Hand-over note after the customer visit

The customer is a specialist maker of show equipment and sells through dealers to drone show crews. They want a light show quadcopter: an outdoor drone that flies as one coloured point of light in a swarm, with a battery that the crew swaps between flights. They expect to sell 2,000 a year. It is a middle-priced product: crews buy hundreds at a time, but a failure in front of an audience costs them more than the drone.

What they need:

- 12 minutes in the air with the lamp lit.
- A lamp of any colour, at least 1,000 lumens, seen from the ground.
- No more than 1.4 kg ready to fly, and full thrust at least 2.5 times the weight, for gusts.
- It travels with its propellers on, in case cells 450 mm square and 135 mm high.
- It holds its place to about 5 cm, as its neighbours fly close by.
- It starts from tarmac or short grass, with the light at least 15 mm off the ground.
- It survives a hard landing, taken as 130 N down on the body, and 30 N on the antenna when it snags.
- Nights up to 35 °C, with heavy dew. Nobody flies in rain.
- One command from the ground stops the motors, even if the flight software has hung.
- The battery changes by hand, in the dark, without tools. A dealer changes a broken arm in 20 minutes with hex keys.

It must work with what crews own: ground stations on WiFi and 915 MHz, and chargers for 14.8 V packs with XT60 plugs.

The maker has assembly and soldering benches, printers, mills and lathes, and buys in castings, mouldings, sheet metal, extrusions, composites, rubber, springs, circuit boards, cable sets and standard parts.

## Design

**One flight and one bad landing**

The pieces add up to an estimated 1.23 kg against my budget of 1.1 kg, so I work with the heavier figure. Each rotor holds up 1.23 × 9.81 / 4 = 3.0 N. A 130 N landing is 32.5 N a foot and 130 / 1.23 = 106 m/s², at which a 372 g pack presses with 39 N.

**Rotors that fit the case and last 12 minutes**

1. *178 mm propellers on a 226 mm square.* They span 2 × (113 + 89) = 404 mm. Discs clear each other by 48 mm and the body's nose by about 5 mm. With that same nose clearance, 229 mm propellers would span about 490 mm and miss the cell. 152 mm ones need about 7/6 of the power, and the flight falls to some 10.6 minutes.

2. *Direct-drive 2207 motors, 1,500 rpm per volt.* Hover takes 0.039 N m at 9,000 rpm; the motor gives 0.07 lasting. Full thrust takes 0.12 N m at 16,000 rpm; the peak is 0.13. At 60 / (2π × 1,500) = 0.0064 N m per ampere that is 19 A. Thrust grows with the torque, 0.12 / 0.039 = 3.1 times, to 9.3 N a rotor, which the shaft clip passes to the lower of two 4 × 9 × 4 mm bearings. A reducer would add mass and gain nothing.

3. *A four-cell 3.7 Ah pack.* Hover takes about 215 W with the lamp: 14.8 × 3.7 × 0.8 / 215 = 0.204 h, or 12.2 minutes.

**Sky above, light below, battery between**

4. *From the top: satellite antenna, boards, frame, pack, lamp.* With the pack on the roof the lamp could bolt straight to the frame and run cooler, but the pack would cover the antenna. So the pack slides in from the rear under the frame, and the lamp's heat has to pass it.

5. *Aluminium arms, 20 × 5 mm, 6061-T6.* Carbon plate would save about 100 g over the frame. Aluminium takes threads and serves as the lamp's radiator in the rotors' wash. Landing stress at the outer arm screw is 32.5 N × 131 mm / (16.6 × 5² / 6) = 62 MPa, and 123 MPa if only two feet touch, about half of yield. Stiffness at the motor is 3 × 69,000 × 208 / 104³ = 38 N/mm; 4 mm plate would halve it.

6. *Two 1.5 mm centre plates clamp the arms.* Each arm's forked root slides onto a 6 mm sleeve and two M3 screws hold it, so an arm comes out without disturbing the boards. The upper plate is 6061-T6. The lower is 5052, because its tail is bent up 25° to lead the pack in.

7. *Legs of two 2 mm phenolic sides and a web, under the motors.* One 4 mm plate weighs as much as the two sides, but they stand 18 mm apart between centres and, once tied, are up to 60 times as stiff sideways. Leg height puts the lamp window 21 mm off the ground.

**A battery changed in the dark**

8. *A moulded tray with a sprung tongue.* A strap can be left loose. Here the pack pushes the latch down and it rises behind. About 12 N of thumb frees it. Two foam wedges press the pack down with an estimated 20 N, and an end pad holds it against the latch.

9. *The XT60 pair in the rear wall is the only switch.* Nothing may open the motors' path in flight, so it has no fuse; the flight controller and lamp branches have one each.

**Ten watts of lamp heat**

10. *LEDs under a 2 mm aluminium spreader, on four 8 mm aluminium posts.* Of 14 W, 10 are heat. At 2.5 W a post, the 6 and 8 mm lengths drop 17 K between them. With all colours full I expect a rise of about 30 K, and up to 45 K with the joints between the pieces. A thermistor puts the lamp out at 80 °C.

11. *Two milky polycarbonate shells, 1.6 mm.* The lower one spreads the light, 16.5 mm below the board. Brass limiters take the screws' force. There is no gasket: boards are to be varnished, and the lens has a drain.

**Knowing its place, and stopping**

12. *An RTK satellite receiver with a 25 mm patch on a 62 × 67 mm board*, as large as the nose allows. Corrections sent from the ground bring it to centimetres; a plain receiver drifts by metres.

13. *A run line holds the motor bridges in reset unless it is high.* The 915 MHz kill command drops it, a watchdog drops it by resetting a hung processor, and the WiFi module can pull it down over both.

14. *The antenna socket sits in a 3 mm laminate holder trapped by the plates*, not in the shell. 30 N × 27.5 mm / (13.5 × 3² / 6) = 41 MPa at its hole, and about 65 at the hole's edge; phenolic breaks at about 100 in bending.

15. *Cables.* Three 20 AWG leads run along each arm under a tape band to a keyed MR30 plug. Looms of 13, 10 and 6 cores join the boards; the lamp's passes both plates in rubber grommets.

**Making, at 2,000 a year**

- Arms, plates, spreader: laser cut, drilled, anodised; arms tapped. Flat outlines need no tooling.
- Leg sides, webs, antenna holder: routed from sheet, with drilled corner reliefs so square tabs seat.
- Shells and tray: injection moulded in two-plate tools. Side openings run to the rim, so no slides.
- Tray posts: turned. End, thermal and gap pads: die cut.
- Circuit boards: glass epoxy, bought in with their parts placed.
- Bought: motors, propellers, pack, connectors, antennas, spacers, limiters, screws.

**Assembly**

1. Press the studs into the lower plate; add wedges, sleeves and antenna holder, then the upper plate.
2. Build each arm with motor and leg, slide it in and bolt it to its roof post.
3. Fit the antenna socket. Bolt spreader, lamp, tray and posts up through the arms, with paste on the posts' ends.
4. Lay the two gap pads that cool the speed controller, fit that board, plug in the motors.
5. Fit the flight controller on its dampers, then the looms and the navigation board.
6. Close the lower shell, then the upper; screw on the antenna.
7. Test turning senses, then fit propellers by nut colour: blue clockwise, black anticlockwise.
8. Slide in the pack and plug it in.

To change an arm: eight shell screws, one plug, two arm screws.

**Check against the brief**

- Flight time: to be tested; 12.2 minutes leaves almost no reserve. If it falls short, the bay has room for a larger pack, up to 138 × 43 × 30 mm.
- Light: any colour, from red, green, blue and white LEDs; brightness missed as it stands. Of an estimated 1,150 lumens with all colours full, the milky shell would have to pass 87%, and it likely passes less. The lamp board needs LEDs that give more light from the same 14 W. How much more has to be worked out from the light that a sample of the shell lets through.
- Mass: met by estimate, 1.23 kg of 1.4. Thrust: 2.8 times the weight with the current capped at 60 A, and less as the pack runs down, to be tested on a nearly empty one. The 2.5 asked for takes 12.5 V at 60 A; a pack that sags lower must be replaced by a stiffer one.
- Case cell: met, 404 mm square of 450, 119 mm high of 135.
- Ground clearance: met, 21 mm for the 15 needed.
- Landing: arms 62 MPa on four feet, 123 on two; whole drone to be tested. Antenna: 41 MPa in the holder; socket to be tested.
- Position: to be tested; a 100 mm ground plane would serve the patch better but does not fit.
- 35 °C: to be tested. All colours at full could reach the 80 °C cut-out, as the joints cost up to 15 K of the rise. Both ends of each tray post are set in heat-conducting paste to lower that; the test must show by how much. If the lamp still cuts out, the posts must be thicker.
- Dew, stop command, arm change in 20 minutes: to be tested. Hex keys alone don't yet do for the arm: its roof post can turn with the thread-locked screw and must be keyed, and spare arms must come with propellers on, as the nut takes a spanner.
- Battery by hand: met, no tools; ease in the dark to be tested.
- WiFi, 915 MHz, 14.8 V and XT60: provided. Crews' chargers: provided for. One seven-way socket for cells and thermistor would need an adapter lead for a common five-way charger, so the pack has a short five-way balance lead, whose plug fits the charger directly, and its thermistor a separate two-way one. With its plug each reaches about 35 mm, and the blades are about 40 mm off.
- Price: not costed; to be worked out before release.

Full thrust would draw 70 A through a 60 A plug for a second or two, and if the plug burns out, the drone falls. So the flight controller, which reads the pack's current and can still steer within a limit, holds it to 60 A, which leaves 3.1 × (60 / 70)^(2/3) = 2.8 times the weight.

Weak spots still open: the arms ring near 110 Hz, which the rotors cross at 6,600 rpm, below hover; if that upsets the sensors in flight, the arms must be stiffer. Blades pass about 2 mm over the leg tops, which must come down if a hard landing makes them touch. A 134 mm pack fits but stands 0.6 mm clear of its end pad, which must be thicker. Every chip's pin table must be checked before boards are ordered.

The model that follows still lacks the better LEDs, the keyed roof posts and the thicker end pad. I won't release it until it has them.

design.py (build123d, millimetres) builds the pieces and their assembly, and ends with product, the parts list, where each made piece names the folder of its shop programs. Its other words: bodies: what moves as one, the first standing still; joins: how the copies of a body hold; joints: a tree, each at 0 in the pose drawn; cables: drawn only; order: each copy with the way it comes from, and how far; show: about six seconds of the product at work; limbs: a latch, tab or flap that bends as part of its piece; yearly: how many are made in a year; spec: the ratings, loads, sizes and flows of such a product; drives: what moves each axis; balances: it walks, flies, swims or balances; tolerances: datums, sizes and fits that matter, by piece. Part 1 of 2:

FILE: design.py
"""Light show quadcopter.

It is laid out in its own axes: the battery plug is at the rear (+x), the stub antenna on the left (-y)."""
import functools
import math

from build123d import *


# Layout
HEADING = -90
MOTOR_XY = 113  # the four rotors stand on a square
MOTOR_R = MOTOR_XY * math.sqrt(2)
ROTORS = {  # name: side in x, side in y, hand (1 is anticlockwise from above), angle of the blades
    "front right": (-1, 1, 1, 3), "rear left": (1, -1, 1, -6),
    "rear right": (1, 1, -1, 7), "front left": (-1, -1, -1, 26)}
QUARTERS = [(i, j) for i, j, _, _ in ROTORS.values()]
M3, M3_CLEAR = 3, 3.4
LAMP_SCREW, SHORT_SCREW, ARM_SCREW, TRAY_SCREW, BOARD_STUD, STACK_STUD = 6, 8, 16, 50, 15, 30
HEAD_D, HEAD_H, HEAD_KEY = 5.7, 1.65, 2  # ISO 7380 M3
CAP_D, CAP_H, CAP_KEY, SCREW_POINT = 5.5, 3, 2.5, 0.35  # ISO 4762 M3
CLINCH_D, CLINCH_H, CLINCH_HOLE, CLINCH_SHANK = 6.3, 1.5, 4.2, 0.9  # self-clinching nut M3

# An arm takes 38 N a mm at the motor, rings at about 110 Hz, and sees 60 MPa in a hard landing.
DECK_T, PLATE_T, ARM_T = 1.5, 2, 5  # centre plates, leg plates, arms
ARM_Z = 81  # underside of the arms
ARM_TOP = ARM_Z + ARM_T
LOWER_Z, DECK_Z = ARM_Z - DECK_T, ARM_TOP + DECK_T
SLOT_PLAY = 0.2  # over the sheet as measured; the cutter's offset sets it for each batch
RELIEF_D, RELIEF_IN = 1.5, 0.45  # relieved corners let square tabs seat
STACK_XY = 30.5 / 2  # standard 30.5 mm board stack
HANGER_XY = 26.5
ROOF_XY = 39.5
ARM_BOLTS = (HANGER_XY, ROOF_XY)
SHELL_SCREW_AT = (32.5, 38.3)  # the lower shell has screws of its own, tapped into the arms
ARM_W, ARM_ROOT, ARM_CORNER = 20, 13, 3
PILOT_D, PILOT_BORE, FORK_LEAD = 6, 3.2, (2, 1)  # an arm's forked root slides onto a sleeve on a stack stud
ARM_NECK, ARM_END = -39, 29  # places along the arm count from the motor's axis
ARM_TABS = ((-33, -25), (17, 27))
PAD_W, PAD_ENDS, PAD_BEVEL = 28, (-18, 12), 5
SHAFT_RELIEF = 8
PLATE_OUTLINE = ((-74, 22), (-42, 47), (-23, 37), (23, 37), (41, 48), (59, 28))
LOWER_REAR, GUIDE_X, GUIDE_L, GUIDE_ANGLE = (50.5, 37.5), 52.5, 6, 25  # the lower plate's tail is bent up to lead the pack in
PLATE_CORNER, WINDOW_CORNER = 4, 3
NOSE_WINDOW = (-57, 0, 20, 24)  # x, y, length, width; between the arms both plates are solid, as they carry the landing
LOOM_HOLE, LOOM_SLOT, GROMMET_T = (-53.5, 26.5), (15, 7), 1.2  # the lamp loom's plug passes both plates

# Legs
LEG_GAP, LEG_H, LEG_LEAN = 16, 101, 2.5
WEB_U, WEB_MARGIN = 24, 3.2  # the web's middle plane at the floor, and the side's edge outside it
WEB_FOOT, WEB_TABS = 2, ((7, 15), (38, 48), (68, 78))
WEB_SLOTS, WEB_SLOT_L, WEB_SLOT_W = (30, 60), 24, 7
LEG_OUTLINE = (  # along the arm, height, corner radius; from the outer post round to the foot
    (14.5, LEG_H, 3), (12.5, 71, 4), (-18.5, 74.5, 4), (-23, 94, 3), (-39, 94, 4), (-31, 70, 5),
    (11.5, 59, 7), (17.5, 0, 3))
LEG_CORNER = 3
LEG_SCREWS = ((26.5, 96.5), (-33.5, 90.5), (11.5, 65.5), (20.5, 15.5))
POST_D = 5
BAND_FROM, BAND_L, BAND_T = 91, 25, 0.3

# Shells
WALL = 1.6
ROOF_Z, SEAM_GAP, ROOF_DRAFT = 119, 0.3, 4.5
RIM_Z = LOWER_Z + SEAM_GAP
RIM_OUTLINE = ((-82, 22.5), (-42, 50.5), (-21, 39.5), (21, 39.5), (41, 53), (62, 29))
RIM_CORNER, ROOF_EDGE = 6, 2.5
SADDLE_X, SADDLE_RAMP, SADDLE_DEEP, SADDLE_BLEND = 27, 7, 2, 10
RECESS_X, RECESS_W, RECESS_Z, RECESS_SLOPE, RECESS_CORNER = (-26, 27), 47, 114.5, 50, 4
RECESS_BLEND, RECESS_EDGE, LABEL = 1.5, 3, (48, 42, 0.1)
WELL_D, WELL_DEEP = 6.2, 1.9
ARM_NOTCH_W, ARM_NOTCH_Z, ARM_NOTCH_XY, EAR_NOTCH = 22, 91, 47, (23.5, 42)
PLUG_NOTCH_W, PLUG_NOTCH_Z, BAY_NOTCH_Z = 26, 94.5, 82
SMA_NOTCH_W, NOTCH_DRAFT, NOTCH_CORNER = 10.5, 3, 1
TUB_OUTLINE = ((-81, 22), (-58, 38.5), (-53, 38.5), (-48, 35), (-29, 35), (-23, 38.5), (23, 38.5), (29, 35), (37, 35), (61, 29.5))
TUB_Z, TUB_DRAFT, TUB_CORNER, TUB_EDGE = 33, 3, 4, 2.5
CHIN_X, CHIN_ANGLE, CHIN_BLEND = -61, 33, 6
LENS_OUTLINE = ((-35, 24), (-28, 32), (37, 32), (44, 24))
LENS_TOP, LENS_Z, LENS_DRAFT, LENS_CORNER = 37, 21, 10, 6
BAY_W, BAY_Z = 45, 37.5
GATE_RELIEF_W, GATE_RELIEF = 32, 0.5  # in the lower shell's nose, under the upper shell's gate scars
VENTS, VENT_L, VENT_W, VENT_X = (-16, -8, 0, 8, 16), 11, 3, -45  # air for the lamp
DRAIN_D, DRAIN_X = 2, 34  # in the lens, the lowest place
LIMITER_D, LIMITER_BORE, LIMITER_GRIP, LIMITER_LEAD = 4.6, 3.2, 0.1, 0.2  # each shell screw clamps one of these, and not the plastic
HEAD_ROOM = 6.5  # the arm screws' heads stand free in the lower shell's flange

# Motor 2207
BELL_D, RING_T, RING_Z, CAP_Z, SEAT_Z, SEAT_D = 28, 1.1, 4, 13.5, 19.2, 11
CAP_RIM, CAP_RISE, SPOKES, SPOKE_W = 2, 2.5, 5, 2.6
BASE_D, BASE_T, MOTOR_HOLES, TUBE_D = 24, 3.5, 16, 11  # standard 16 x 16 mount: four M3, 16 apart through the centre
STATOR_D, STATOR_H, STATOR_Z, TEETH, TOOTH_W, YOKE_D, TIP_T, TIP_GAP = 22, 7, 5.5, 12, 1.5, 13, 0.7, 1.4
COIL_T, MAGNETS, MAGNET_GAP, AIR_GAP = 0.9, 14, 0.8, 0.3
SHAFT_D, STUD_D, STUD_L = 4, 5, 13
BEARING_D, BEARING_W, RACE_D, RACE_GAP, BEARING_Z = 9, 4, 5.6, 0.1, (2, 9.5)  # size 684
CLIP_D, CLIP_GROOVE, CLIP_T = 7, 3.2, 0.6  # DIN 6799
MOTOR_SCREWS = [(x * MOTOR_HOLES / math.sqrt(8), y * MOTOR_HOLES / math.sqrt(8)) for x, y in QUARTERS]

# Propeller 7 x 5
HUB_D, HUB_H, HUB_BORE, HUB_MID, HUB_DRAFT = 13, 7, 5.05, 3, 1  # standard 5 mm seat
BLADE_TAIL, BLADE_CAMBER = 0.25, 0.035  # the trailing edge's thickness; the camber as a share of the chord
AEROFOIL = ((1, 0), (0.8, 0.42), (0.55, 0.82), (0.3, 1), (0.12, 0.83), (0.03, 0.47))  # shares of the chord from the nose, and of the thickness
BLADE = (  # radius, leading edge, trailing edge, height of the chord's middle, pitch angle, thickness
    (4, 4.2, -4.2, HUB_MID, 0, 4), (10, 5, -4.6, 3, 17, 3.4), (17, 7, -6, 2.8, 27, 2.7), (25, 8.6, -7.6, 2.4, 26.5, 2.2),
    (34, 9.4, -8.2, 2.4, 24.5, 1.9), (43, 9.2, -8, 2.8, 22.5, 1.7), (52, 8.3, -7.2, 3.2, 20.5, 1.5), (61, 6.9, -6.2, 3.6, 19, 1.3),
    (70, 5, -5.2, 3.8, 17.5, 1.1), (78, 3, -4.4, 3.8, 16, 0.9), (84, 1, -3.9, 3.7, 15, 0.7), (89, -1.4, -3.4, 3.5, 14, 0.4))
NUT_AF, NUT_FLANGE, NUT_H = 8, 11, 5.2  # low form: the stud passes the nylon ring by one pitch
HUB_Z = ARM_TOP + SEAT_Z

# Battery and its tray; the bay takes packs 134 to 138 long, up to 43 wide and up to 30 thick
BATTERY, BATTERY_EDGE = (136, 41, 27), 2
FLOOR_Z, STOP_X, LIP_X = 48, -75, 64.5
BATTERY_X = LIP_X - BATTERY[0]  # its front end: the end pad holds it back against the lip
TRAY_T, TRAY_DRAFT, STOP_W, STOP_H = 2, 1, 30, 13
RAIL_GAP, RAIL_H, RAIL_X, RAIL_MOUTH, RAIL_FLARE = 43.5, 5, (-66, 27.5), 49, 20
BOSS_D, BOSS_H, BOSS_HOLE = 9, 3, 6.1
TRAY_WINDOW = (-53, 0, 30, 26)
TONGUE_ROOT, TONGUE_W, LATCH_SWING = 12, 28, 8
LIP_L, LIP_W, LIP_H, LIP_SKIRT, LIP_RAMP, LIP_CORNER = 13, 43, 6.5, 5, (11.5, 8), 2.5
THUMB_RECESS, THUMB_DEEP = (7.5, 30), 0.6
FOAM, FOAM_CREST, FOAM_LEAD, FOAM_X = (20, 30, 6), 4, 25, (-40, 32)  # two slick wedges, squeezed by a quarter, press with about 20 N
END_PAD, END_PAD_Z = (10, 12, 5), 8  # high, wide, thick
PULL_LOOP, PULL_LOOP_AT, PULL_LOOP_LEAN = (25, 10, 3), (2, 13), 25  # a ribbon, lying aslant on the pack's end
RIBBON_T, LEAD_EXIT = 0.5, (11, 12.5)  # places on the pack's end are y and height
XH_LEADS, XH_PITCH, XH_HOLE, XH_DEEP = ((-1, 5), (1, 2)), 2.5, 1, 6  # JST XH: the cells' five ways on the left, the thermistor's two on the right
XH_PLUG, XH_CORES, XH_AT = (9.8, 5.7), 27, (8, 22.2)  # the leads are too short to reach the blades

# Lamp
# Of its 14 W, 10 are heat. They go through the spreader and the four tray posts into the arms, which lie in the rotors' wash: 30 K of rise.
SPREADER_T, LAMP_HALF, LAMP_BEVEL, LAMP_SCREW_XY = 2, 31, 14, 20
SPREADER_Z = FLOOR_Z - TRAY_T - BOSS_H - SPREADER_T
HANGER_D, SPIGOT_D, SPIGOT_L, HANGER_CHAMFER = 8, 6, BOSS_H + TRAY_T + RAIL_H, 0.3  # the spigot takes the screw's force past the nylon
HANGER_L = LOWER_Z - SPREADER_Z - SPREADER_T
THERMAL_T, THERMAL_INSET, BOARD_T, BOARD_HOLE, BOARD_CORNER = 0.3, 0.5, 1.6, 3.2, 2
LAMP_Z = SPREADER_Z - THERMAL_T  # the back of the board, which faces down
LAMP_PLUG = (-LAMP_HALF, 7.5)
HANGERS = [(x * HANGER_XY, y * HANGER_XY) for x, y in QUARTERS]
LAMP_SCREWS = [(x * LAMP_SCREW_XY, y * LAMP_SCREW_XY) for x, y in QUARTERS]

# Board stack
STACK = [(x * STACK_XY, y * STACK_XY) for x, y in QUARTERS]
SPACER_H, UPPER_SPACER_H, ROOF_POST_L, SPACER_AF = 5, 6, 28, 5.5
ESC_X, ESC_HALF, ESC_Z = (-39, 56), 25, DECK_Z + SPACER_H
ESC_WING = ((19, 34.8), (28, 37.3), (34.5, 37.3))  # one for each motor's socket
ESC_POSTS = [(51, 20), (51, -20)]
GAP_PAD_X, GAP_PAD_HALF, GAP_PAD_T = (9, 36), 21.5, 5.5  # squeezed by a tenth, two take the bridges' heat into the upper plate
GAP_PAD_HOLE, GAP_PAD_HOLES = 6.5, [(x, y) for x, y in STACK if x > 0]  # each lies over two stack spacers
DAMPER_D, DAMPER_FLANGE, DAMPER_HOLE, DAMPER_SQUEEZE = 6.5, 1.7, 4, 0.25
DAMPER_Z = ESC_Z + BOARD_T + UPPER_SPACER_H - DAMPER_SQUEEZE
FC_X, FC_HALF, FC_Z = (-29, 40.5), 25, DAMPER_Z + DAMPER_FLANGE  # it floats, 2 mm or more clear of all round it
LINK_PLUG_X, FC_NAV_PLUG_Y, FC_LAMP_PLUG_Y, COAX_SOCKET = 0, -9, 9, (36, -16)
NAV_OUTLINE = ((-76, 19.5), (-56, 33.5), (-14, 33.5))  # the patch's ground plane, as large as the shell allows
NAV_POSTS, NAV_POST_L = [(x, y) for x in (-44, -66) for y in (20, -20)], 23
NAV_Z, NAV_PLUG = DECK_Z + NAV_POST_L, (-55, -17)
PATCH, PATCH_H, PATCH_X, PATCH_FEED, PATCH_PIN = 25, 4, -47.5, -2, 0.9

# MR30 pairs, one for each motor
MR30_W, MR30_H, MR30_L, MR30_PITCH, MR30_BEVEL, MR30_SHROUD = 11.5, 5.3, 9, 3.5, 1.5, 0.6
MR30_DEEP, MR30_GRIP, MR30_CONTACT, MR30_PIN_HOLE, MR30_TAB_HOLE = 6, 5, 2, 1.9, 1
MR30_MOUTH, MR30_Y, MR30_Z = 34.7, 29, ESC_Z + BOARD_T + MR30_H / 2
MR30_PIN_BACK, MR30_TAB_BACK, MR30_TAB_Y = 13.2, 3.2, 6.5  # from the middle of the mouth

# XT60 pair
XT60_W, XT60_H, XT60_PITCH, XT60_BEVEL, XT60_SHROUD = 15.6, 8.2, 7.2, 2.4, 0.9
XT60_Y, XT60_MOUTH, XT60_L, XT60_DEEP, XT60_GRIP = -4, 63.5, 18.8, 7.5, 8.5
XT60_PIN_X, XT60_PIN_D, XT60_CONTACT = XT60_MOUTH - 16.8, 2.7, 3.5
XT60_Z = ESC_Z - XT60_H / 2
XT60_PINS = [(XT60_PIN_X, XT60_Y + s * XT60_PITCH / 2) for s in (1, -1)]
XT60_TABS, XT60_TAB_SLOT = [(XT60_PIN_X + 6, XT60_Y + s * 6.75) for s in (1, -1)], (1.7, 0.6)  # soldered; they take the plug's pull
SOCKET_NOTCH = 2  # room round the socket in the upper plate

# Antenna: SMA, 1/4-36 thread in a 6.5 mm hole
SMA_X, SMA_Z, SMA_D, SMA_PITCH, SMA_HOLE, SMA_AF, SMA_L, SMA_NUT = 11, 93, 6.35, 0.706, 6.5, 8, 13, 2
SMA_BODY, SMA_TAIL = 5, 5
HOLDER_Y, HOLDER_T, HOLDER_X, HOLDER_TOP, HOLDER_FOOT, HOLDER_TAB = -33.5, 3, (-14, 6), 99, -20, (-12, 2)
COUPLING_Y, COUPLING_L, ELBOW_Y, ELBOW, ELBOW_NECK = -40, 8, -61, 7.5, 6
STUB_D, STUB_TIP_D, STUB_L = 9, 7.5, 35

# JST GH sockets and plugs
GH_PITCH, GH_L, GH_H, GH_SIDE, GH_DEEP, GH_INSET = 1.25, 4, 4.2, 1, 3, 0.8
GH_PLUG_L, GH_PLUG_H, GH_KEY, GH_LATCH = 5.7, 2.4, 0.4, 4
PLUG_GRIP = 0.02

# Leads
LEAD_D, LEAD_PITCH, BATTERY_LEAD_D, CORE_D, COAX_D = 1.8, 1.9, 3.5, 1, 1.1  # 20, 14 and 26 AWG silicone
LEAD_SWERVE = (66, 6)  # from here inward the motor leads lie aside, clear of the roof post
LINK_LOOM = ["VBAT", "VBAT", "GND", "CURRENT", "RUN", "MOTOR1", "MOTOR2", "MOTOR3", "MOTOR4", "GND", "GND", "VLAMP", "VLAMP"]  # from pin 1
LAMP_LOOM = ["VLAMP", "VLAMP", "GND", "GND", "LAMP_ON", "DIM_RED", "DIM_GREEN", "DIM_BLUE", "DIM_WHITE", "HEAT"]
NAV_LOOM = ["+5V", "GNSS_RX", "GNSS_TX", "SCL", "SDA", "GND"]

UP = (Align.CENTER, Align.CENTER, Align.MIN)
DOWN = (Align.CENTER, Align.CENTER, Align.MAX)


def tan(degrees):
    return math.tan(math.radians(degrees))


def both_sides(half):
    """A closed outline, anticlockwise, from its corners on the +y side, front to rear."""
    return [(x, -y) for x, y in half] + list(half[::-1])


def rounded(corners, radius=0):
    """A face through corners (x, y) or (x, y, radius)."""
    with BuildSketch(mode=Mode.PRIVATE) as sketch:
        Polygon(*[c[:2] for c in corners], align=None)
        for c in corners:
            if r := c[2] if len(c) > 2 else radius:
                fillet(sketch.vertices().sort_by_distance((c[0], c[1], 0))[0], r)
    return sketch.sketch


def reliefs(corners, pocket=False):
    """Centres of the drilled reliefs in the sharp inside corners of an anticlockwise outline."""
    centres = []
    for a, b, c in zip(corners[-1:] + corners[:-1], corners, corners[1:] + corners[:1]):
        back, ahead = (Vector(*a[:2]) - Vector(*b[:2])).normalized(), (Vector(*c[:2]) - Vector(*b[:2])).normalized()
        if (len(b) == 2 or not b[2]) and (back.cross(ahead).Z > 0) != pocket:
            centres.append(tuple(Vector(*b[:2]) + (back + ahead) * RELIEF_IN)[:2])
    return centres


def oblong(x0, x1, y0, y1):
    return [(x0, y0), (x1, y0), (x1, y1), (x0, y1)]


def plate(outline, thickness, cutouts=(), holes=()):
    """A flat piece: its outline and cut-outs as faces, and its round holes (diameter, places)."""
    with BuildPart() as flat:
        with BuildSketch():
            add(outline)
            for cutout in cutouts:
                add(cutout, mode=Mode.SUBTRACT)
            for d, places in holes:
                with Locations(*places):
                    Circle(d / 2, mode=Mode.SUBTRACT)
        extrude(amount=thickness)
    return flat.part


# ---------------------------------------------------------------- frame
def along_arm(x, y):
    """A place on the rear right arm, in that arm's own axes."""
    return (x + y) / math.sqrt(2) - MOTOR_R, (y - x) / math.sqrt(2)


def arm_plan():
    """The motor's axis is the origin; the body lies toward -x. It is the same either way up."""
    side, neck, pad, root, fork = ARM_W / 2, LEG_GAP / 2, PAD_W / 2, ARM_ROOT - MOTOR_R, (PILOT_D + SLOT_PLAY) / 2
    (a, b), (c, d), (e, f) = *ARM_TABS, PAD_ENDS
    (pilot, _), (u, v) = along_arm(STACK_XY, STACK_XY), along_arm(*SHELL_SCREW_AT)
    half = [(root + FORK_LEAD[0], fork, 1), (root, fork + FORK_LEAD[1], 1), (root, side, ARM_CORNER), (ARM_NECK - 4, side, 4), (ARM_NECK, neck, 4),
            (a, neck, 0), (a, side, 0), (b, side, 0), (b, neck, 0),
            (e - 1, neck, 1.5), (e + PAD_BEVEL, pad, 4), (f - PAD_BEVEL + 2, pad, 4), (f + 1, neck, 1.5),
            (c, neck, 0), (c, side, 0), (d, side, 0), (d, neck, 0), (ARM_END + 1, neck, 1)]
    lower = [(x, -y, r) for x, y, r in half]
    with BuildSketch(mode=Mode.PRIVATE) as outline:
        add(rounded([(pilot, -fork, 0), *lower, *half[::-1], (pilot, fork, 0)]))
        with Locations((pilot, 0)):
            Circle(fork, mode=Mode.SUBTRACT)
        with Locations(*reliefs(lower + half[::-1])):
            Circle(RELIEF_D / 2, mode=Mode.SUBTRACT)
    bolts = [along_arm(xy, xy) for xy in ARM_BOLTS]
    return dict(outline=outline.sketch, thickness=ARM_T,
                holes=[(SHAFT_RELIEF, [(0, 0)]), (M3_CLEAR, bolts + MOTOR_SCREWS), (M3, [(u, v), (u, -v)])])


def make_arm():
    return plate(**arm_plan())


def leg_side_plan():
    """x runs along the arm from the motor's axis, y up from the floor."""
    edge = WEB_U + WEB_MARGIN
    corners = [*LEG_OUTLINE, (edge, 0, LEG_CORNER), (edge + LEG_H * tan(LEG_LEAN), LEG_H, LEG_CORNER)]
    play = SLOT_PLAY / 2
    arm_slots = [oblong(a - play, b + play, ARM_Z - play, ARM_TOP + play) for a, b in ARM_TABS]
    lean = Pos(WEB_U, 0) * Rot(0, 0, 90 - LEG_LEAN)
    web_slots = [lean * Pos((a + b) / 2, 0) * SlotCenterToCenter(b - a - 2 * SLOT_PLAY, PLATE_T + SLOT_PLAY) for a, b in WEB_TABS]
    return dict(outline=rounded(corners), thickness=PLATE_T, cutouts=[rounded(s) for s in arm_slots] + web_slots,
                holes=[(M3_CLEAR, LEG_SCREWS), (RELIEF_D, [p for s in arm_slots for p in reliefs(s, True)])])


def make_leg_side():
    return plate(**leg_side_plan())


def leg_web_plan():
    """x runs up the leg from the floor."""
    neck, tip = LEG_GAP / 2 - SLOT_PLAY / 2, LEG_GAP / 2 + PLATE_T
    half = [(WEB_FOOT, neck)]
    for a, b in WEB_TABS[:-1]:
        half += [(a, neck), (a, tip), (b, tip), (b, neck)]
    a, b = WEB_TABS[-1]
    corners = both_sides(half + [(a, neck), (a, tip), (b, tip)])
    return dict(outline=rounded(corners), thickness=PLATE_T, holes=[(RELIEF_D, reliefs(corners))],
                cutouts=[Pos(x, 0) * SlotOverall(WEB_SLOT_L, WEB_SLOT_W) for x in WEB_SLOTS])


def make_leg_web():
    return plate(**leg_web_plan())


ROOF = [(i * ROOF_XY, j * ROOF_XY) for i, j in QUARTERS]
SHELL_SCREWS = [(i * SHELL_SCREW_AT[0], j * SHELL_SCREW_AT[1]) for i, j in QUARTERS]


def centre_plate_plan(corners, windows, slot, screws, clinched):
    """Both centre plates bolt to the arms and have a slot for the antenna holder"""
    cutouts = [Pos(x, y) * RectangleRounded(length, width, WINDOW_CORNER) for x, y, length, width in windows]
    cutouts.append(Pos(SMA_X + sum(slot) / 2, HOLDER_Y) * SlotCenterToCenter(slot[1] - slot[0] - 2 * SLOT_PLAY, HOLDER_T + SLOT_PLAY))
    cutouts.append(Pos(LOOM_HOLE) * SlotOverall(*LOOM_SLOT))
    return dict(outline=rounded(corners, PLATE_CORNER), thickness=DECK_T, cutouts=cutouts, holes=[(M3_CLEAR, ROOF + SHELL_SCREWS + screws), *clinched])


def upper_plate_plan():
    corners, rear = both_sides(PLATE_OUTLINE), PLATE_OUTLINE[-1][0]
    front, side = XT60_MOUTH - XT60_L - SOCKET_NOTCH, XT60_W / 2 + SOCKET_NOTCH
    notch = [(x, XT60_Y + y, SOCKET_NOTCH) for x, y in ((rear, -side), (front, -side), (front, side), (rear, side))]
    n = len(PLATE_OUTLINE)
    return centre_plate_plan(corners[:n] + notch + corners[n:], [NOSE_WINDOW], HOLDER_X, STACK + NAV_POSTS, [(CLINCH_HOLE, HANGERS), (M3, ESC_POSTS)])


def make_upper_plate():
    return plate(**upper_plate_plan())


def lower_plate_plan(tail=GUIDE_X):
    """As far as the given end of its tail. Its studs lie flush, so the pack's side of it is smooth."""
    half = [(*corner, PLATE_CORNER) for corner in (*PLATE_OUTLINE[:-1], LOWER_REAR)] + [(LOWER_REAR[0], BAY_W / 2, DECK_T), (tail, BAY_W / 2, 0)]
    return centre_plate_plan([(x, -y, r) for x, y, r in half] + half[::-1], [], HOLDER_TAB, HANGERS, [(M3, STACK)])


def make_lower_plate():
    """The bend's inner radius is one thickness."""
    flat, bend = plate(**lower_plate_plan()), Axis((GUIDE_X, 0, 2 * DECK_T), (0, -1, 0))
    with BuildPart() as lower:
        add(flat)
        edge = lower.faces().sort_by(Axis.X)[-1]
        revolve(edge, bend, GUIDE_ANGLE)
        extrude(edge.rotate(bend, GUIDE_ANGLE), GUIDE_L)
    return lower.part


def antenna_holder_plan():
    """Its foot is bonded to the lower plate and trapped by the upper; the socket's axis is the origin"""
    (front, rear), (a, b) = HOLDER_X, HOLDER_TAB
    tab, foot, shoulder, top = (z - SMA_Z for z in (LOWER_Z + SLOT_PLAY, ARM_Z, ARM_TOP - SLOT_PLAY / 2, HOLDER_TOP))
    corners = [(a, tab), (b, tab), (b, foot), (rear, foot), (rear, top, 4), (front, top, 4), (front, shoulder),
               (HOLDER_FOOT, shoulder), (HOLDER_FOOT, foot), (a, foot)]
    return dict(outline=rounded(corners), thickness=HOLDER_T, cutouts=[Circle(SMA_HOLE / 2)], holes=[(RELIEF_D, reliefs(corners))])


def make_antenna_holder():
    return plate(**antenna_holder_plan())


def make_lead_band():
    """Tape round the arm and the three motor leads on it."""
    side, leads = ARM_W / 2, LEAD_PITCH + LEAD_D / 2
    with BuildPart() as band:
        with BuildSketch(Plane.YZ):
            inside = Polygon((-side, 0), (side, 0), (side, ARM_T), (leads, ARM_T + LEAD_D), (-leads, ARM_T + LEAD_D), (-side, ARM_T), align=None)
            offset(amount=BAND_T)
            add(inside, mode=Mode.SUBTRACT)
        extrude(amount=BAND_L)
    return band.part


# ---------------------------------------------------------------- shells
def moved_in(corners, by):
    """The corners of an anticlockwise outline whose sides are all moved inward."""
    points, out = [Vector(*c) for c in corners], []
    for a, b, c in zip(points[-1:] + points[:-1], points, points[1:] + points[:1]):
        m, n = (Vector(-e.Y, e.X).normalized() for e in (b - a, c - b))
        out.append(b + (m + n) * (by / (1 + m.dot(n))))
    return out


def drafted(half, corner, z0, z1, draft, inset=0):
    """A solid from an outline at z0, narrowing toward z1, with round upright corners."""
    plan = both_sides(half)
    wide, narrow = ([p + (0, 0, z) for p in moved_in(plan, inset + abs(z - z0) * tan(draft))] for z in (z0, z1))
    sides = [[wide[k - 1], wide[k], narrow[k], narrow[k - 1]] for k in range(len(plan))]
    with BuildPart(mode=Mode.PRIVATE) as solid:
        add(Solid(Shell([Face(Wire.make_polygon(side)) for side in (wide, narrow, *sides)])).fix())
        for a, b, c, top in zip(wide[-1:] + wide[:-1], wide, wide[1:] + wide[:1], narrow):
            bulges = math.copysign(1, (b - a).cross(c - b).Z)
            fillet(solid.edges().sort_by_distance((b + top) / 2)[0], corner - inset * bulges)
    return solid.part


def end_edges(part, side):
    """The edges round the faces that look up (1) or down (-1)."""
    edges = [e for f in part.faces() if f.normal_at().Z * side > 0.5 for e in f.edges()]
    return [e for e in edges if sum(e.is_same(other) for other in edges) == 1]


@functools.cache
def canopy(inset=0):
    """The upper shell's outer body, or with an inset the room inside it."""
    roof, floor = ROOF_Z - inset, RECESS_Z - inset
    with BuildPart(mode=Mode.PRIVATE) as body:
        add(drafted(RIM_OUTLINE, RIM_CORNER, RIM_Z, roof + 1, ROOF_DRAFT, inset))
        with BuildSketch(Plane.XZ):  # the roof, with a shallow saddle at the waist
            half = [(SADDLE_X, roof - SADDLE_DEEP, SADDLE_BLEND), (SADDLE_X + SADDLE_RAMP, roof, SADDLE_BLEND), (MOTOR_XY, roof, 0), (MOTOR_XY, roof + 2, 0)]
            add(rounded([(-x, z, r) for x, z, r in half[::-1]] + half))
        extrude(amount=MOTOR_XY, both=True, mode=Mode.SUBTRACT)
        fillet(end_edges(body.part, 1), ROOF_EDGE - inset)
        grow = inset * tan(45 - RECESS_SLOPE / 2)
        with BuildSketch(Plane.XY.offset(floor)):  # the recess for the label
            with Locations((sum(RECESS_X) / 2, 0)):
                RectangleRounded(RECESS_X[1] - RECESS_X[0] + 2 * grow, RECESS_W + 2 * grow, RECESS_CORNER + grow)
        extrude(amount=roof + 1 - floor, taper=-RECESS_SLOPE, mode=Mode.SUBTRACT)
        rim = [edge for edge in body.edges(Select.NEW) if edge.bounding_box().min.Z > floor + 1]
        fillet(rim, RECESS_EDGE - inset)
        fillet(body.faces().sort_by_distance((0, 0, floor))[0].edges(), RECESS_BLEND + inset)
        with BuildSketch(Plane.XY.offset(roof - WELL_DEEP)):
            with GridLocations(2 * ROOF_XY, 2 * ROOF_XY, 2, 2):
                Circle(WELL_D / 2 + inset * 2 / 3)
        extrude(amount=2 * WELL_DEEP, taper=-NOTCH_DRAFT, mode=Mode.SUBTRACT)
    return body.part


def notch(plane, width, base, end, corner, reach):
    """A drafted cut through a wall, open toward the rim at the height base."""
    way = math.copysign(1, end - base)
    flare = (abs(end - base) + 1) * tan(NOTCH_DRAFT)
    corners = [(-width / 2 - flare, base - way, 0), (width / 2 + flare, base - way, 0), (width / 2, end, corner), (-width / 2, end, corner)]
    with BuildPart(mode=Mode.PRIVATE) as cut:
        with BuildSketch(plane):
            add(rounded(corners[::int(way)]))
        extrude(amount=reach, both=True)
    return cut.part


@functools.cache
def canopy_openings():
    rear, waist = RIM_OUTLINE[-1][0], RIM_OUTLINE[2][1]
    arms = []
    for i, j in QUARTERS:  # the ears stand over the arms
        arms += [notch(Plane((i * ARM_NOTCH_XY, j * ARM_NOTCH_XY, 0), x_dir=(-j, i, 0), z_dir=(i, j, 0)), ARM_NOTCH_W, RIM_Z, ARM_NOTCH_Z, NOTCH_CORNER, 5),
                 notch(Plane.XZ.offset(-j * ARM_NOTCH_XY).shift_origin((i * sum(EAR_NOTCH) / 2, j * ARM_NOTCH_XY, 0)),
                       EAR_NOTCH[1] - EAR_NOTCH[0], RIM_Z, ARM_TOP + 0.6, NOTCH_CORNER, 12)]
    return [*arms, notch(Plane.YZ.offset(rear), PLUG_NOTCH_W, RIM_Z, PLUG_NOTCH_Z, NOTCH_CORNER, 6),
            notch(Plane.YZ.offset(rear), BAY_W, RIM_Z, BAY_NOTCH_Z, NOTCH_CORNER, 5),
            notch(Plane.XZ.offset(waist).shift_origin((SMA_X, -waist, 0)), SMA_NOTCH_W, RIM_Z, SMA_Z + SMA_NOTCH_W / 2, SMA_NOTCH_W / 2 - 0.3, 6),
            *(Pos(x, y, ROOF_Z) * Cylinder((LIMITER_D - LIMITER_GRIP) / 2, 4 * WALL + 2 * WELL_DEEP) for x, y in ROOF)]


def make_upper_shell():
    openings = canopy_openings()
    with BuildPart() as shell:
        add(canopy())
        add(canopy(WALL), mode=Mode.SUBTRACT)
        add(openings, mode=Mode.SUBTRACT)
    return shell.part


def make_label():
    with BuildPart() as label:
        with BuildSketch():
            RectangleRounded(*LABEL[:2], RECESS_CORNER / 2)
        extrude(amount=LABEL[2])
    return label.part


@functools.cache
def tub(inset=0):
    """The lower shell's outer body with its lamp lens, or with an inset the room inside it."""
    with BuildPart(mode=Mode.PRIVATE) as lens:
        add(drafted(LENS_OUTLINE, LENS_CORNER, LENS_TOP, LENS_Z + inset, LENS_DRAFT, inset))
        fillet(end_edges(lens.part, -1), TUB_EDGE - inset)
    with BuildPart(mode=Mode.PRIVATE) as body:
        add(drafted(TUB_OUTLINE, TUB_CORNER, LOWER_Z, TUB_Z + inset, TUB_DRAFT, inset))
        split(bisect_by=Plane((CHIN_X, 0, TUB_Z), z_dir=(tan(CHIN_ANGLE), 0, 1)).offset(inset))
        fillet(body.edges().sort_by_distance((CHIN_X, 0, TUB_Z + inset))[0], CHIN_BLEND - inset)
        fillet(end_edges(body.part, -1), TUB_EDGE - inset)
        add(lens.part)
        if not inset:
            add(drafted(RIM_OUTLINE, RIM_CORNER, LOWER_Z, LOWER_Z - WALL, TUB_DRAFT))
    return body.part


@functools.cache
def tub_openings():
    with BuildPart(mode=Mode.PRIVATE) as vents:
        with BuildSketch(Plane.XY.offset(TUB_Z + WALL + 1)):
            with Locations(*[(VENT_X, y) for y in VENTS]):
                SlotOverall(VENT_L, VENT_W)
        extrude(amount=-WALL - 2, taper=NOTCH_DRAFT)
    return [notch(Plane.YZ.offset(TUB_OUTLINE[-1][0]), BAY_W, LOWER_Z, BAY_Z, 3, 7), *vents.solids(),
            notch(Plane.YZ.offset(RIM_OUTLINE[0][0]), GATE_RELIEF_W, LOWER_Z, LOWER_Z - GATE_RELIEF, GATE_RELIEF / 2, 5),
            Pos(DRAIN_X, 0, LENS_Z) * Cylinder(DRAIN_D / 2, 2 * WALL + 1),
            *(Pos(x, y, LOWER_Z) * Cylinder(d / 2, 2 * WALL + 1) for d, places in ((LIMITER_D - LIMITER_GRIP, SHELL_SCREWS), (HEAD_ROOM, ROOF)) for x, y in places)]


def make_lower_shell():
    openings = tub_openings()
    with BuildPart() as shell:
        add(tub())
        add(tub(WALL), mode=Mode.SUBTRACT)
        add(openings, mode=Mode.SUBTRACT)
    return shell.part


# ---------------------------------------------------------------- propellers
def blade_section(row):
    """Points from the trailing edge over the back, round the nose, and along the face to the trailing edge again."""
    r, lead, trail, z, angle, thick = row
    chord = lead - trail

    def point(t, half):
        return r, lead - t * chord, z + (0.5 - t) * chord * tan(angle) + BLADE_CAMBER * chord * 4 * t * (1 - t) * bool(angle) + half
    back, face = ([point(t, side * (BLADE_TAIL * t + (thick - BLADE_TAIL * t) * share) / 2) for t, share in AEROFOIL] for side in (1, -1))
    return [*back, point(0, 0), *face[::-1]]


@functools.cache
def make_propeller_ccw():
    sections = []
    for row in BLADE:
        points = blade_section(row)
        with BuildLine() as section:
            add(Edge.make_spline(points, parameters=range(len(points))))
            Line(points[-1], points[0])
        sections.append(Face(section.wire()))
    with BuildPart() as propeller:
        blade = loft(sections)
        add(blade.rotate(Axis.Z, 180))
        with BuildSketch(Plane.XY.offset(HUB_MID)) as hub:
            Circle(HUB_D / 2)
        extrude(hub.sketch, amount=HUB_H - HUB_MID, taper=HUB_DRAFT)
        extrude(hub.sketch, amount=-HUB_MID, taper=HUB_DRAFT)
        Cylinder(HUB_BORE / 2, HUB_H, align=UP, mode=Mode.SUBTRACT)
    return propeller.part


def make_propeller_cw():
    other_hand = make_propeller_ccw()
    with BuildPart() as propeller:
        mirror(other_hand, about=Plane.XZ)
    return propeller.part


def make_propeller_nut():
    with BuildPart() as nut:
        Cone(NUT_FLANGE / 2, NUT_AF / 2 + 0.6, 1.4, align=UP)
        with BuildSketch():
            RegularPolygon(NUT_AF / 2, 6, major_radius=False)
        extrude(amount=NUT_H - 1.6)
        Cylinder(NUT_AF / 2 - 0.3, NUT_H, align=UP)
        fillet(nut.edges().group_by(Axis.Z)[-1], 0.9)
        Cylinder(STUD_D / 2, NUT_H, align=UP, mode=Mode.SUBTRACT)
    return nut.part


# ---------------------------------------------------------------- motor, from its mounting face
def sleeve(outer, inner, z0, z1):
    with BuildPart(mode=Mode.PRIVATE) as ring:
        with BuildSketch(Plane.XY.offset(z0)):
            Circle(outer / 2)
            Circle(inner / 2, mode=Mode.SUBTRACT)
        extrude(amount=z1 - z0)
    return ring.part


def make_motor_base():
    with BuildPart() as base:
        with BuildSketch():
            Circle(BASE_D / 2)
            with PolarLocations(BASE_D / 2, 4):  # open between the four feet; the leads leave toward -x
                Circle(BASE_D / 4, mode=Mode.SUBTRACT)
            with Locations(*MOTOR_SCREWS):
                Circle(M3 / 2, mode=Mode.SUBTRACT)
        extrude(amount=BASE_T)
        Cylinder(TUBE_D / 2, CAP_Z, align=UP)
        Cylinder(BEARING_D / 2, CAP_Z, align=UP, mode=Mode.SUBTRACT)
        add(sleeve(BEARING_D, BEARING_D - 1.4, BEARING_Z[0] + BEARING_W, BEARING_Z[1]))  # shoulder between the bearings
    return base.part


def make_motor_stator():
    with BuildPart() as stator:
        with BuildSketch(Plane.XY.offset(STATOR_Z)):
            Circle(STATOR_D / 2)
            Circle(STATOR_D / 2 - TIP_T, mode=Mode.SUBTRACT)
            with PolarLocations(STATOR_D / 2, TEETH, 180 / TEETH):
                Rectangle(4 * TIP_T, TIP_GAP, mode=Mode.SUBTRACT)
            with PolarLocations((STATOR_D - TIP_T) / 4, TEETH):
                Rectangle((STATOR_D - TIP_T) / 2, TOOTH_W)
            Circle(YOKE_D / 2)
            Circle(TUBE_D / 2, mode=Mode.SUBTRACT)
        extrude(amount=STATOR_H)
    return stator.part


def make_motor_windings():
    inner, outer = YOKE_D / 2, STATOR_D / 2 - TIP_T - 0.2
    with BuildPart(mode=Mode.PRIVATE) as coil:
        with BuildSketch(Plane.YZ.offset(inner)):
            RectangleRounded(TOOTH_W + 2 * COIL_T, STATOR_H + 2 * COIL_T, COIL_T)
            Rectangle(TOOTH_W, STATOR_H, mode=Mode.SUBTRACT)
        extrude(amount=outer - inner)
    with BuildPart() as windings:
        with Locations((0, 0, STATOR_Z + STATOR_H / 2)), PolarLocations(0, TEETH):
            add(coil.part)
        add(sleeve(YOKE_D + 3, YOKE_D + 1, STATOR_Z - COIL_T - 0.5, STATOR_Z - COIL_T / 2))  # links between the coils
    return windings.part


def make_motor_magnets():
    """Fourteen separate magnets, drawn with their comb as one ring"""
    with BuildPart() as magnets:
        add(sleeve(BELL_D - 2 * RING_T, STATOR_D + 2 * AIR_GAP, STATOR_Z, CAP_Z))
        with Locations((0, 0, STATOR_Z)), PolarLocations(STATOR_D / 2 + 1, MAGNETS):
            Box(4, MAGNET_GAP, STATOR_H, align=UP, mode=Mode.SUBTRACT)
    return magnets.part


def make_motor_ring():
    return sleeve(BELL_D, BELL_D - 2 * RING_T, RING_Z, CAP_Z)


def make_motor_cap():
    rim, hub, shoulder = BELL_D / 2, SEAT_D / 2, CAP_Z + CAP_RIM
    with BuildPart() as cap:
        with BuildSketch(Plane.XZ):
            Polygon((SHAFT_D / 2, CAP_Z), (RACE_D / 2, CAP_Z), (RACE_D / 2, CAP_Z + 0.6), (hub - 1, shoulder + 0.6), (rim - CAP_RIM, CAP_Z + 0.6),
                    (rim - CAP_RIM, CAP_Z), (rim, CAP_Z), (rim, shoulder - 0.5), (rim - 0.6, shoulder), (rim - CAP_RIM, shoulder),
                    (hub, shoulder + CAP_RISE), (hub, SEAT_Z), (SHAFT_D / 2, SEAT_Z), align=None)
        revolve(axis=Axis.Z)
        with BuildSketch(Plane.XY.offset(CAP_Z)) as windows:
            Circle(rim - CAP_RIM - 0.2)
            Circle(hub + 0.4, mode=Mode.SUBTRACT)
            with PolarLocations(rim / 2, SPOKES):
                Rectangle(rim, SPOKE_W, mode=Mode.SUBTRACT)
            fillet(windows.vertices(), 1.2)
        extrude(amount=SEAT_Z, mode=Mode.SUBTRACT)
    return cap.part


def make_motor_shaft():
    """It is fast in the cap, so the nut clamps the propeller against the bell alone; the seat is drawn plain"""
    with BuildPart() as shaft:
        with Locations((0, 0, SEAT_Z)):
            Cylinder(SHAFT_D / 2, SEAT_Z - CLIP_T, align=DOWN)
            Cylinder(STUD_D / 2, STUD_L, align=UP)
        chamfer(shaft.edges().group_by(Axis.Z)[-1], 0.5)
        add(sleeve(SHAFT_D, CLIP_GROOVE, BEARING_Z[0] - CLIP_T, BEARING_Z[0]), mode=Mode.SUBTRACT)
    return shaft.part


def make_motor_clip():
    with BuildPart() as clip:
        add(sleeve(CLIP_D, CLIP_GROOVE, BEARING_Z[0] - CLIP_T, BEARING_Z[0]))
        with Locations((CLIP_D / 2, 0)):
            Box(CLIP_D, CLIP_GROOVE - 0.4, BEARING_W, align=UP, mode=Mode.SUBTRACT)
    return clip.part


def make_bearing_inner():
    return sleeve(RACE_D, SHAFT_D, 0, BEARING_W)


def make_bearing_outer():
    """Balls, cage and shields are drawn in one with it"""
    with BuildPart() as ring:
        add(sleeve(BEARING_D, RACE_D + RACE_GAP, 0, BEARING_W))
        for z in (0, BEARING_W - 0.2):  # the shields lie back from the faces
            add(sleeve(BEARING_D - 1.4, RACE_D, z, z + 0.2), mode=Mode.SUBTRACT)
    return ring.part


# ---------------------------------------------------------------- battery and lamp
def make_battery_tray():
    """Its floor's top is z = 0. The pack rides in over the ramp, the lip locks it, and a thumb frees it with about 12 N."""
    inner, (front, rear), parting = RAIL_GAP / 2, RAIL_X, Plane.XY.offset(-TRAY_T)
    side, flare_end = inner + WALL, rear + (RAIL_MOUTH - RAIL_GAP) / 2 / tan(RAIL_FLARE)
    rail = [(front, inner), (rear, inner), (flare_end, RAIL_MOUTH / 2), (flare_end, RAIL_MOUTH / 2 + WALL), (rear, side), (front, side)]
    with BuildSketch(mode=Mode.PRIVATE) as walls:  # the side rails, flared to catch the pack
        add(rounded(rail))
        mirror(about=Plane.XZ)
    with BuildPart() as tray:
        with BuildSketch(parting):  # floor, side beams and tongue
            add(rounded(both_sides(((STOP_X - WALL, STOP_W / 2), (STOP_X, STOP_W / 2), (front, side), (TONGUE_ROOT, side)))))
            add(walls.sketch)
            with Locations((0, HANGER_XY), (0, -HANGER_XY)):
                SlotCenterToCenter(2 * HANGER_XY, BOSS_D)
            add(rounded(oblong(0, LIP_X + 1, -TONGUE_W / 2, TONGUE_W / 2)))
            with Locations(TRAY_WINDOW[:2]):
                RectangleRounded(*TRAY_WINDOW[2:], WINDOW_CORNER, mode=Mode.SUBTRACT)
        extrude(amount=TRAY_T)
        extrude(walls.sketch, amount=RAIL_H, dir=(0, 0, 1), taper=TRAY_DRAFT)
        with BuildSketch():  # end stop
            add(rounded(oblong(STOP_X - WALL, STOP_X, -STOP_W / 2, STOP_W / 2)))
        extrude(amount=STOP_H, taper=TRAY_DRAFT)
        for plane, height in ((Plane.XY, RAIL_H), (parting, -BOSS_H)):
            with BuildSketch(plane):
                with Locations(*HANGERS):
                    Circle(BOSS_D / 2)
            extrude(amount=height, taper=TRAY_DRAFT)
        add(tray_lip(0))
        add(tray_lip(WALL), mode=Mode.SUBTRACT)
        add(thumb_recess(), mode=Mode.SUBTRACT)
        with Locations(*HANGERS):
            Cylinder(BOSS_HOLE / 2, 2 * SPIGOT_L, mode=Mode.SUBTRACT)
    return tray.part


def lip_ramp(inset):
    run, drop = LIP_RAMP
    return Plane((LIP_X + LIP_L - run, 0, LIP_H), z_dir=(-drop, 0, -run)).offset(inset)


def tray_lip(inset):
    """The latch's thumb piece, whose lead-in ends below the floor, or with an inset the hollow under it."""
    start = -TRAY_T - LIP_SKIRT if inset else -TRAY_T
    with BuildPart(mode=Mode.PRIVATE) as lip:
        with BuildSketch(Plane.XY.offset(start)) as plan:
            with Locations((LIP_X + LIP_L / 2, 0)):
                RectangleRounded(LIP_L - 2 * inset, LIP_W - 2 * inset, LIP_CORNER - inset)
        extrude(amount=LIP_H - inset - start, taper=TRAY_DRAFT)
        if not inset:
            extrude(plan.sketch, amount=-LIP_SKIRT, taper=TRAY_DRAFT)
        split(bisect_by=lip_ramp(inset and inset + THUMB_DEEP / 2))
    return lip.part


def thumb_recess():
    """It leaves a rim all round, on which the pack slides."""
    with BuildPart(mode=Mode.PRIVATE) as recess:
        with BuildSketch(Plane.XY.offset(LIP_H)):
            with Locations((LIP_X + LIP_L - LIP_RAMP[0] / 2, 0)):
                RectangleRounded(*THUMB_RECESS, LIP_CORNER / 2)
        extrude(amount=-LIP_RAMP[1], taper=TRAY_DRAFT)
        split(bisect_by=lip_ramp(THUMB_DEEP), keep=Keep.BOTTOM)
    return recess.part


def make_battery():
    length, width, height = PULL_LOOP
    with BuildPart() as pack:
        Box(*BATTERY, align=(Align.MIN, Align.CENTER, Align.MIN))
        fillet(pack.edges(), BATTERY_EDGE)
        with BuildSketch(Plane((BATTERY[0], *PULL_LOOP_AT), x_dir=(tan(PULL_LOOP_LEAN), -1, 0), z_dir=(0, 0, 1))):
            with Locations((length / 2 - RIBBON_T, 0)):
                SlotOverall(length, height)
                SlotOverall(length - 2 * RIBBON_T, height - 2 * RIBBON_T, mode=Mode.SUBTRACT)
        extrude(amount=width / 2, both=True)
        for side, ways in XH_LEADS:  # the balance and thermistor leads with their plugs, aslant like the loop
            lead = Plane((BATTERY[0] - CORE_D, side * XH_AT[0], XH_AT[1]), x_dir=(0, 0, 1), z_dir=(tan(PULL_LOOP_LEAN), side, 0))
            with BuildSketch(lead):
                Rectangle(ways * CORE_D, CORE_D)
            extrude(amount=XH_CORES)
            with BuildSketch(lead.offset(XH_CORES)):
                Rectangle((ways + 1) * XH_PITCH, XH_PLUG[1])
            extrude(amount=XH_PLUG[0])
            with BuildSketch(lead.offset(XH_CORES + XH_PLUG[0])):
                with GridLocations(XH_PITCH, 0, ways, 1):
                    Rectangle(XH_HOLE, XH_HOLE)
            extrude(amount=-XH_DEEP, mode=Mode.SUBTRACT)
    return pack.part


def make_battery_pad():
    """It hangs from z = 0, with its long slope toward the mouth of the bay."""
    base, length, height = FOAM
    crest = base / 2 - height / tan(FOAM_LEAD)
    with BuildPart() as pad:
        with BuildSketch(Plane.XZ):
            add(rounded([(base / 2, 0), (-base / 2, 0), (crest - FOAM_CREST, -height, 2), (crest, -height, 4)]))
        extrude(amount=length / 2, both=True)
    return pad.part


def end_pad_corners():
    return [(x, y, 1) for x, y in oblong(-END_PAD[0] / 2, END_PAD[0] / 2, -END_PAD[1] / 2, END_PAD[1] / 2)]


def make_end_pad():
    return plate(rounded(end_pad_corners()), END_PAD[2])


def make_tray_post():
    """It stands on the heat spreader, spigot down."""
    with BuildPart() as post:
        Cylinder(SPIGOT_D / 2, SPIGOT_L, align=UP)
        with Locations((0, 0, SPIGOT_L)):
            Cylinder(HANGER_D / 2, HANGER_L - SPIGOT_L, align=UP)
        ends = post.edges().filter_by(GeomType.CIRCLE).group_by(Axis.Z)
        chamfer(ends[0] + ends[-1], HANGER_CHAMFER)
        Cylinder(M3_CLEAR / 2, HANGER_L, align=UP, mode=Mode.SUBTRACT)
    return post.part


def lamp_corners(inset=0):
    """The corners are cut off, clear of the tray's screws."""
    a, b = LAMP_HALF - inset, LAMP_HALF - LAMP_BEVEL - inset
    return both_sides(((-a, b), (-b, a), (b, a), (a, b)))


def spreader_plan():
    outline = rounded(oblong(-LAMP_HALF, LAMP_HALF, -LAMP_HALF, LAMP_HALF), LAMP_HALF - HANGER_XY)
    return dict(outline=outline, thickness=SPREADER_T, holes=[(M3_CLEAR, HANGERS), (CLINCH_HOLE, LAMP_SCREWS)])


def make_heat_spreader():
    return plate(**spreader_plan())


def thermal_pad_corners():
    return [(x, y, BOARD_CORNER) for x, y in lamp_corners(THERMAL_INSET)]


def make_thermal_pad():
    return plate(rounded(thermal_pad_corners()), THERMAL_T, holes=[(M3_CLEAR, LAMP_SCREWS)])


# ---------------------------------------------------------------- boards
def board(corners, holes, slots=()):
    with BuildPart() as bare:
        with BuildSketch():
            add(rounded(corners, BOARD_CORNER))
            for d, places in holes:
                with Locations(*places):
                    Circle(d / 2, mode=Mode.SUBTRACT)
            for size, places in slots:
                with Locations(*places):
                    SlotOverall(*size, mode=Mode.SUBTRACT)
        extrude(amount=BOARD_T)
    return bare.part


WING = [(ESC_WING[0][0], ESC_HALF), *ESC_WING, (ESC_WING[-1][0], ESC_HALF)]
ESC_CORNERS = both_sides([(ESC_X[0], ESC_HALF), *((-x, y) for x, y in WING[::-1]), *WING, (ESC_X[1], ESC_HALF)])
FC_CORNERS, NAV_CORNERS = oblong(*FC_X, -FC_HALF, FC_HALF), both_sides(NAV_OUTLINE)
MR30_PINS = [(i * (MR30_MOUTH - MR30_PIN_BACK), j * MR30_Y + n * MR30_PITCH) for i, j in QUARTERS for n in (-1, 0, 1)]
MR30_TABS = [(i * (MR30_MOUTH - MR30_TAB_BACK), j * MR30_Y + n * MR30_TAB_Y) for i, j in QUARTERS for n in (-1, 1)]
PATCH_PAD = (PATCH_X + PATCH_FEED, 0)


def make_speed_controller():
    return board(ESC_CORNERS, [(BOARD_HOLE, STACK + ESC_POSTS), (XT60_PIN_D, XT60_PINS), (MR30_PIN_HOLE, MR30_PINS), (MR30_TAB_HOLE, MR30_TABS)],
                 [(XT60_TAB_SLOT, XT60_TABS)])

def gap_pad_corners():
    return [(x, y, BOARD_CORNER) for x, y in oblong(*GAP_PAD_X, -GAP_PAD_HALF, GAP_PAD_HALF)]


def make_bridge_pad():
    return plate(rounded(gap_pad_corners()), GAP_PAD_T, holes=[(GAP_PAD_HOLE, GAP_PAD_HOLES)])


def make_flight_controller():
    return board(FC_CORNERS, [(DAMPER_HOLE, STACK)])


def make_navigation_board():
    return board(NAV_CORNERS, [(BOARD_HOLE, NAV_POSTS), (PATCH_PIN + 0.1, [PATCH_PAD])])


def make_lamp_board():
    return board(lamp_corners(), [(BOARD_HOLE, LAMP_SCREWS)])


def make_patch_antenna():
    with BuildPart() as patch:
        with BuildSketch():
            RectangleRounded(PATCH, PATCH, 2)
        extrude(amount=PATCH_H)
        with Locations((PATCH_FEED, 0)):
            Cylinder(PATCH_PIN / 2, BOARD_T + 1, align=DOWN)
    return patch.part


def make_damper():
    with BuildPart() as damper:
        add(sleeve(DAMPER_D, M3, 0, 2 * DAMPER_FLANGE + BOARD_T))
        add(sleeve(DAMPER_D, DAMPER_HOLE, DAMPER_FLANGE, DAMPER_FLANGE + BOARD_T), mode=Mode.SUBTRACT)
    return damper.part


def make_grommet():
    """It is split, and goes round the loom once that is through; the split is left out"""
    length, width = LOOM_SLOT
    with BuildPart() as grommet:
        with BuildSketch(Plane.XY.offset(-GROMMET_T), Plane.XY.offset(DECK_T)):
            SlotOverall(length + 2 * GROMMET_T, width + 2 * GROMMET_T)
        extrude(amount=GROMMET_T)
        with BuildSketch():
            SlotOverall(length, width)
        extrude(amount=DECK_T)
        with BuildSketch():
            SlotOverall(length - 2 * GROMMET_T, width - 2 * GROMMET_T)
        extrude(amount=DECK_T + GROMMET_T, both=True, mode=Mode.SUBTRACT)
    return grommet.part


# ---------------------------------------------------------------- plugs and antenna
def keyed_section(width, height, bevel, inset):
    """Keyed by two bevels on one side."""
    w, h, bevel = width / 2 - inset, height / 2 - inset, bevel - inset / 2
    return rounded([(-w, -h), (w - bevel, -h), (w, bevel - h), (w, h - bevel), (w - bevel, h), (-w, h)], 0.4)


def xt60_section(inset=0):
    """An XT60's bevelled side is its minus pole, which lies on the left when the socket hangs under its board"""
    return Rot(0, 0, 180) * keyed_section(XT60_W, XT60_H, XT60_BEVEL, inset)


def mr30_section(inset=0):
    return keyed_section(MR30_W, MR30_H, MR30_BEVEL, inset)


def make_battery_socket():
    """XT60 for a board, hanging under it; the middle of its mouth is the origin."""
    with BuildPart() as socket:
        with BuildSketch(Plane.YZ):
            add(xt60_section())
        extrude(amount=-XT60_L)
        with BuildSketch(Plane.YZ):
            add(xt60_section(XT60_SHROUD))
            with GridLocations(XT60_PITCH, 0, 2, 1):
                Circle(XT60_CONTACT / 2, mode=Mode.SUBTRACT)
        extrude(amount=-XT60_DEEP, mode=Mode.SUBTRACT)
        with Locations(*[(x - XT60_MOUTH, y - XT60_Y) for x, y in XT60_PINS]):
            Cylinder(XT60_PIN_D / 2 - 0.05, XT60_H / 2 + BOARD_T + 1, align=UP)
        with Locations(*[(x - XT60_MOUTH, y - XT60_Y, XT60_H / 2 - XT60_BEVEL) for x, y in XT60_TABS]):
            Box(1.2, 0.4, XT60_BEVEL + BOARD_T + 0.6, align=UP)
    return socket.part


def make_battery_plug():
    """XT60 with its leads turned down inside the grip."""
    with BuildPart() as plug:
        with BuildSketch(Plane.YZ):
            add(xt60_section())
        extrude(amount=XT60_GRIP)
        chamfer(plug.edges().group_by(Axis.X)[-1], 0.3)
        with BuildSketch(Plane.YZ):
            add(xt60_section(XT60_SHROUD + 0.05))
            with GridLocations(XT60_PITCH, 0, 2, 1):
                Circle((XT60_CONTACT - PLUG_GRIP) / 2, mode=Mode.SUBTRACT)
        extrude(amount=0.3 - XT60_DEEP)
    return plug.part


def make_motor_socket():
    """MR30 for a board, lying on it; the middle of its mouth is the origin."""
    tail, foot = (MR30_PIN_HOLE - 0.2) / 2, -MR30_H / 2 - BOARD_T - 0.5
    with BuildPart() as socket:
        with BuildSketch(Plane.YZ):
            add(mr30_section())
        extrude(amount=-MR30_L)
        with BuildSketch(Plane.YZ):
            add(mr30_section(MR30_SHROUD))
            with GridLocations(MR30_PITCH, 0, 3, 1):
                Circle(MR30_CONTACT / 2, mode=Mode.SUBTRACT)
        extrude(amount=-MR30_DEEP, mode=Mode.SUBTRACT)
        with Locations((-MR30_PIN_BACK, 0, 0)), GridLocations(0, MR30_PITCH, 1, 3):  # the pins, bent down behind it
            Box(MR30_PIN_BACK - MR30_L + MR30_CONTACT, MR30_CONTACT, MR30_CONTACT, align=(Align.MIN, Align.CENTER, Align.CENTER))
            Cylinder(tail, -foot, align=DOWN)
        with Locations((-MR30_TAB_BACK, 0, 0)), GridLocations(0, 2 * MR30_TAB_Y, 1, 2):  # soldered; they take the plug's pull
            Box(MR30_CONTACT, MR30_CONTACT, MR30_TAB_HOLE)
            Cylinder((MR30_TAB_HOLE - 0.2) / 2, -foot, align=DOWN)
    return socket.part


def make_motor_plug():
    with BuildPart() as plug:
        with BuildSketch(Plane.YZ):
            add(mr30_section())
        extrude(amount=MR30_GRIP)
        chamfer(plug.edges().group_by(Axis.X)[-1], 0.3)
        with BuildSketch(Plane.YZ):
            add(mr30_section(MR30_SHROUD + 0.05))
            with GridLocations(MR30_PITCH, 0, 3, 1):
                Circle((MR30_CONTACT - PLUG_GRIP) / 2, mode=Mode.SUBTRACT)
        extrude(amount=0.3 - MR30_DEEP)
    return plug.part


def gh_section(loom, grip=0):
    """The plug's body, keyed by a rib at each end."""
    width = (len(loom) + 1) * GH_PITCH
    with BuildSketch(mode=Mode.PRIVATE) as section:
        Rectangle(width + grip, GH_PLUG_H)
        with Locations((0, GH_KEY - GH_PLUG_H / 2)):
            Rectangle(width + grip + 2 * GH_KEY, 2 * GH_KEY)
    return section.sketch


def make_loom_socket(loom):
    """The middle of its mouth is the origin; it opens toward +x."""
    section = gh_section(loom)
    with BuildPart() as socket:
        Box(GH_L, (len(loom) + 1) * GH_PITCH + 2 * GH_SIDE, GH_H, align=(Align.MAX, Align.CENTER, Align.CENTER))
        with BuildSketch(Plane.YZ):
            add(section)
        extrude(amount=-GH_DEEP, mode=Mode.SUBTRACT)
    return socket.part


def make_loom_plug(loom):
    section, back = gh_section(loom, PLUG_GRIP), GH_PLUG_L - GH_DEEP
    with BuildPart() as plug:
        with BuildSketch(Plane.YZ.offset(back)):
            add(section)
        extrude(amount=-GH_PLUG_L)
        chamfer(plug.edges().group_by(Axis.X)[0], 0.15)
        with Locations((back, 0, 0)):  # the latch's thumb piece
            Box(back - GH_KEY, GH_LATCH, GH_H / 2, align=(Align.MAX, Align.CENTER, Align.MIN))
        with BuildSketch(Plane.YZ.offset(back)):
            with GridLocations(GH_PITCH, 0, len(loom), 1):
                Circle(CORE_D / 2)
        extrude(amount=-CORE_D, mode=Mode.SUBTRACT)
    return plug.part


def hexagon(across_flats, z0, z1):
    with BuildPart(mode=Mode.PRIVATE) as prism:
        with BuildSketch(Plane.XY.offset(z0)):
            RegularPolygon(across_flats / 2, 6, major_radius=False)
        extrude(amount=z1 - z0)
    return prism.part


def make_antenna_socket():
    """Angled SMA bulkhead socket: its thread points to +z, its crimp tube to +y."""
    with BuildPart() as socket:
        Cylinder(SMA_D / 2, SMA_L, align=UP)
        add(hexagon(SMA_AF, -SMA_NUT, 0))
        Box(SMA_BODY, SMA_BODY, SMA_BODY + 1, align=DOWN)
        with Locations(Location((0, 0, -SMA_NUT - 2), (-90, 0, 0))):
            Cylinder(1.2, SMA_TAIL, align=UP)
    return socket.part


def make_antenna_nut():
    with BuildPart() as nut:
        add(hexagon(SMA_AF, 0, SMA_NUT))
        Cylinder(SMA_D / 2, SMA_NUT, align=UP, mode=Mode.SUBTRACT)
    return nut.part


SMA_FACE = HOLDER_Y + HOLDER_T / 2
COUPLING_DEEP, ELBOW_OUT = COUPLING_Y - SMA_FACE + SMA_L, COUPLING_Y - ELBOW_Y
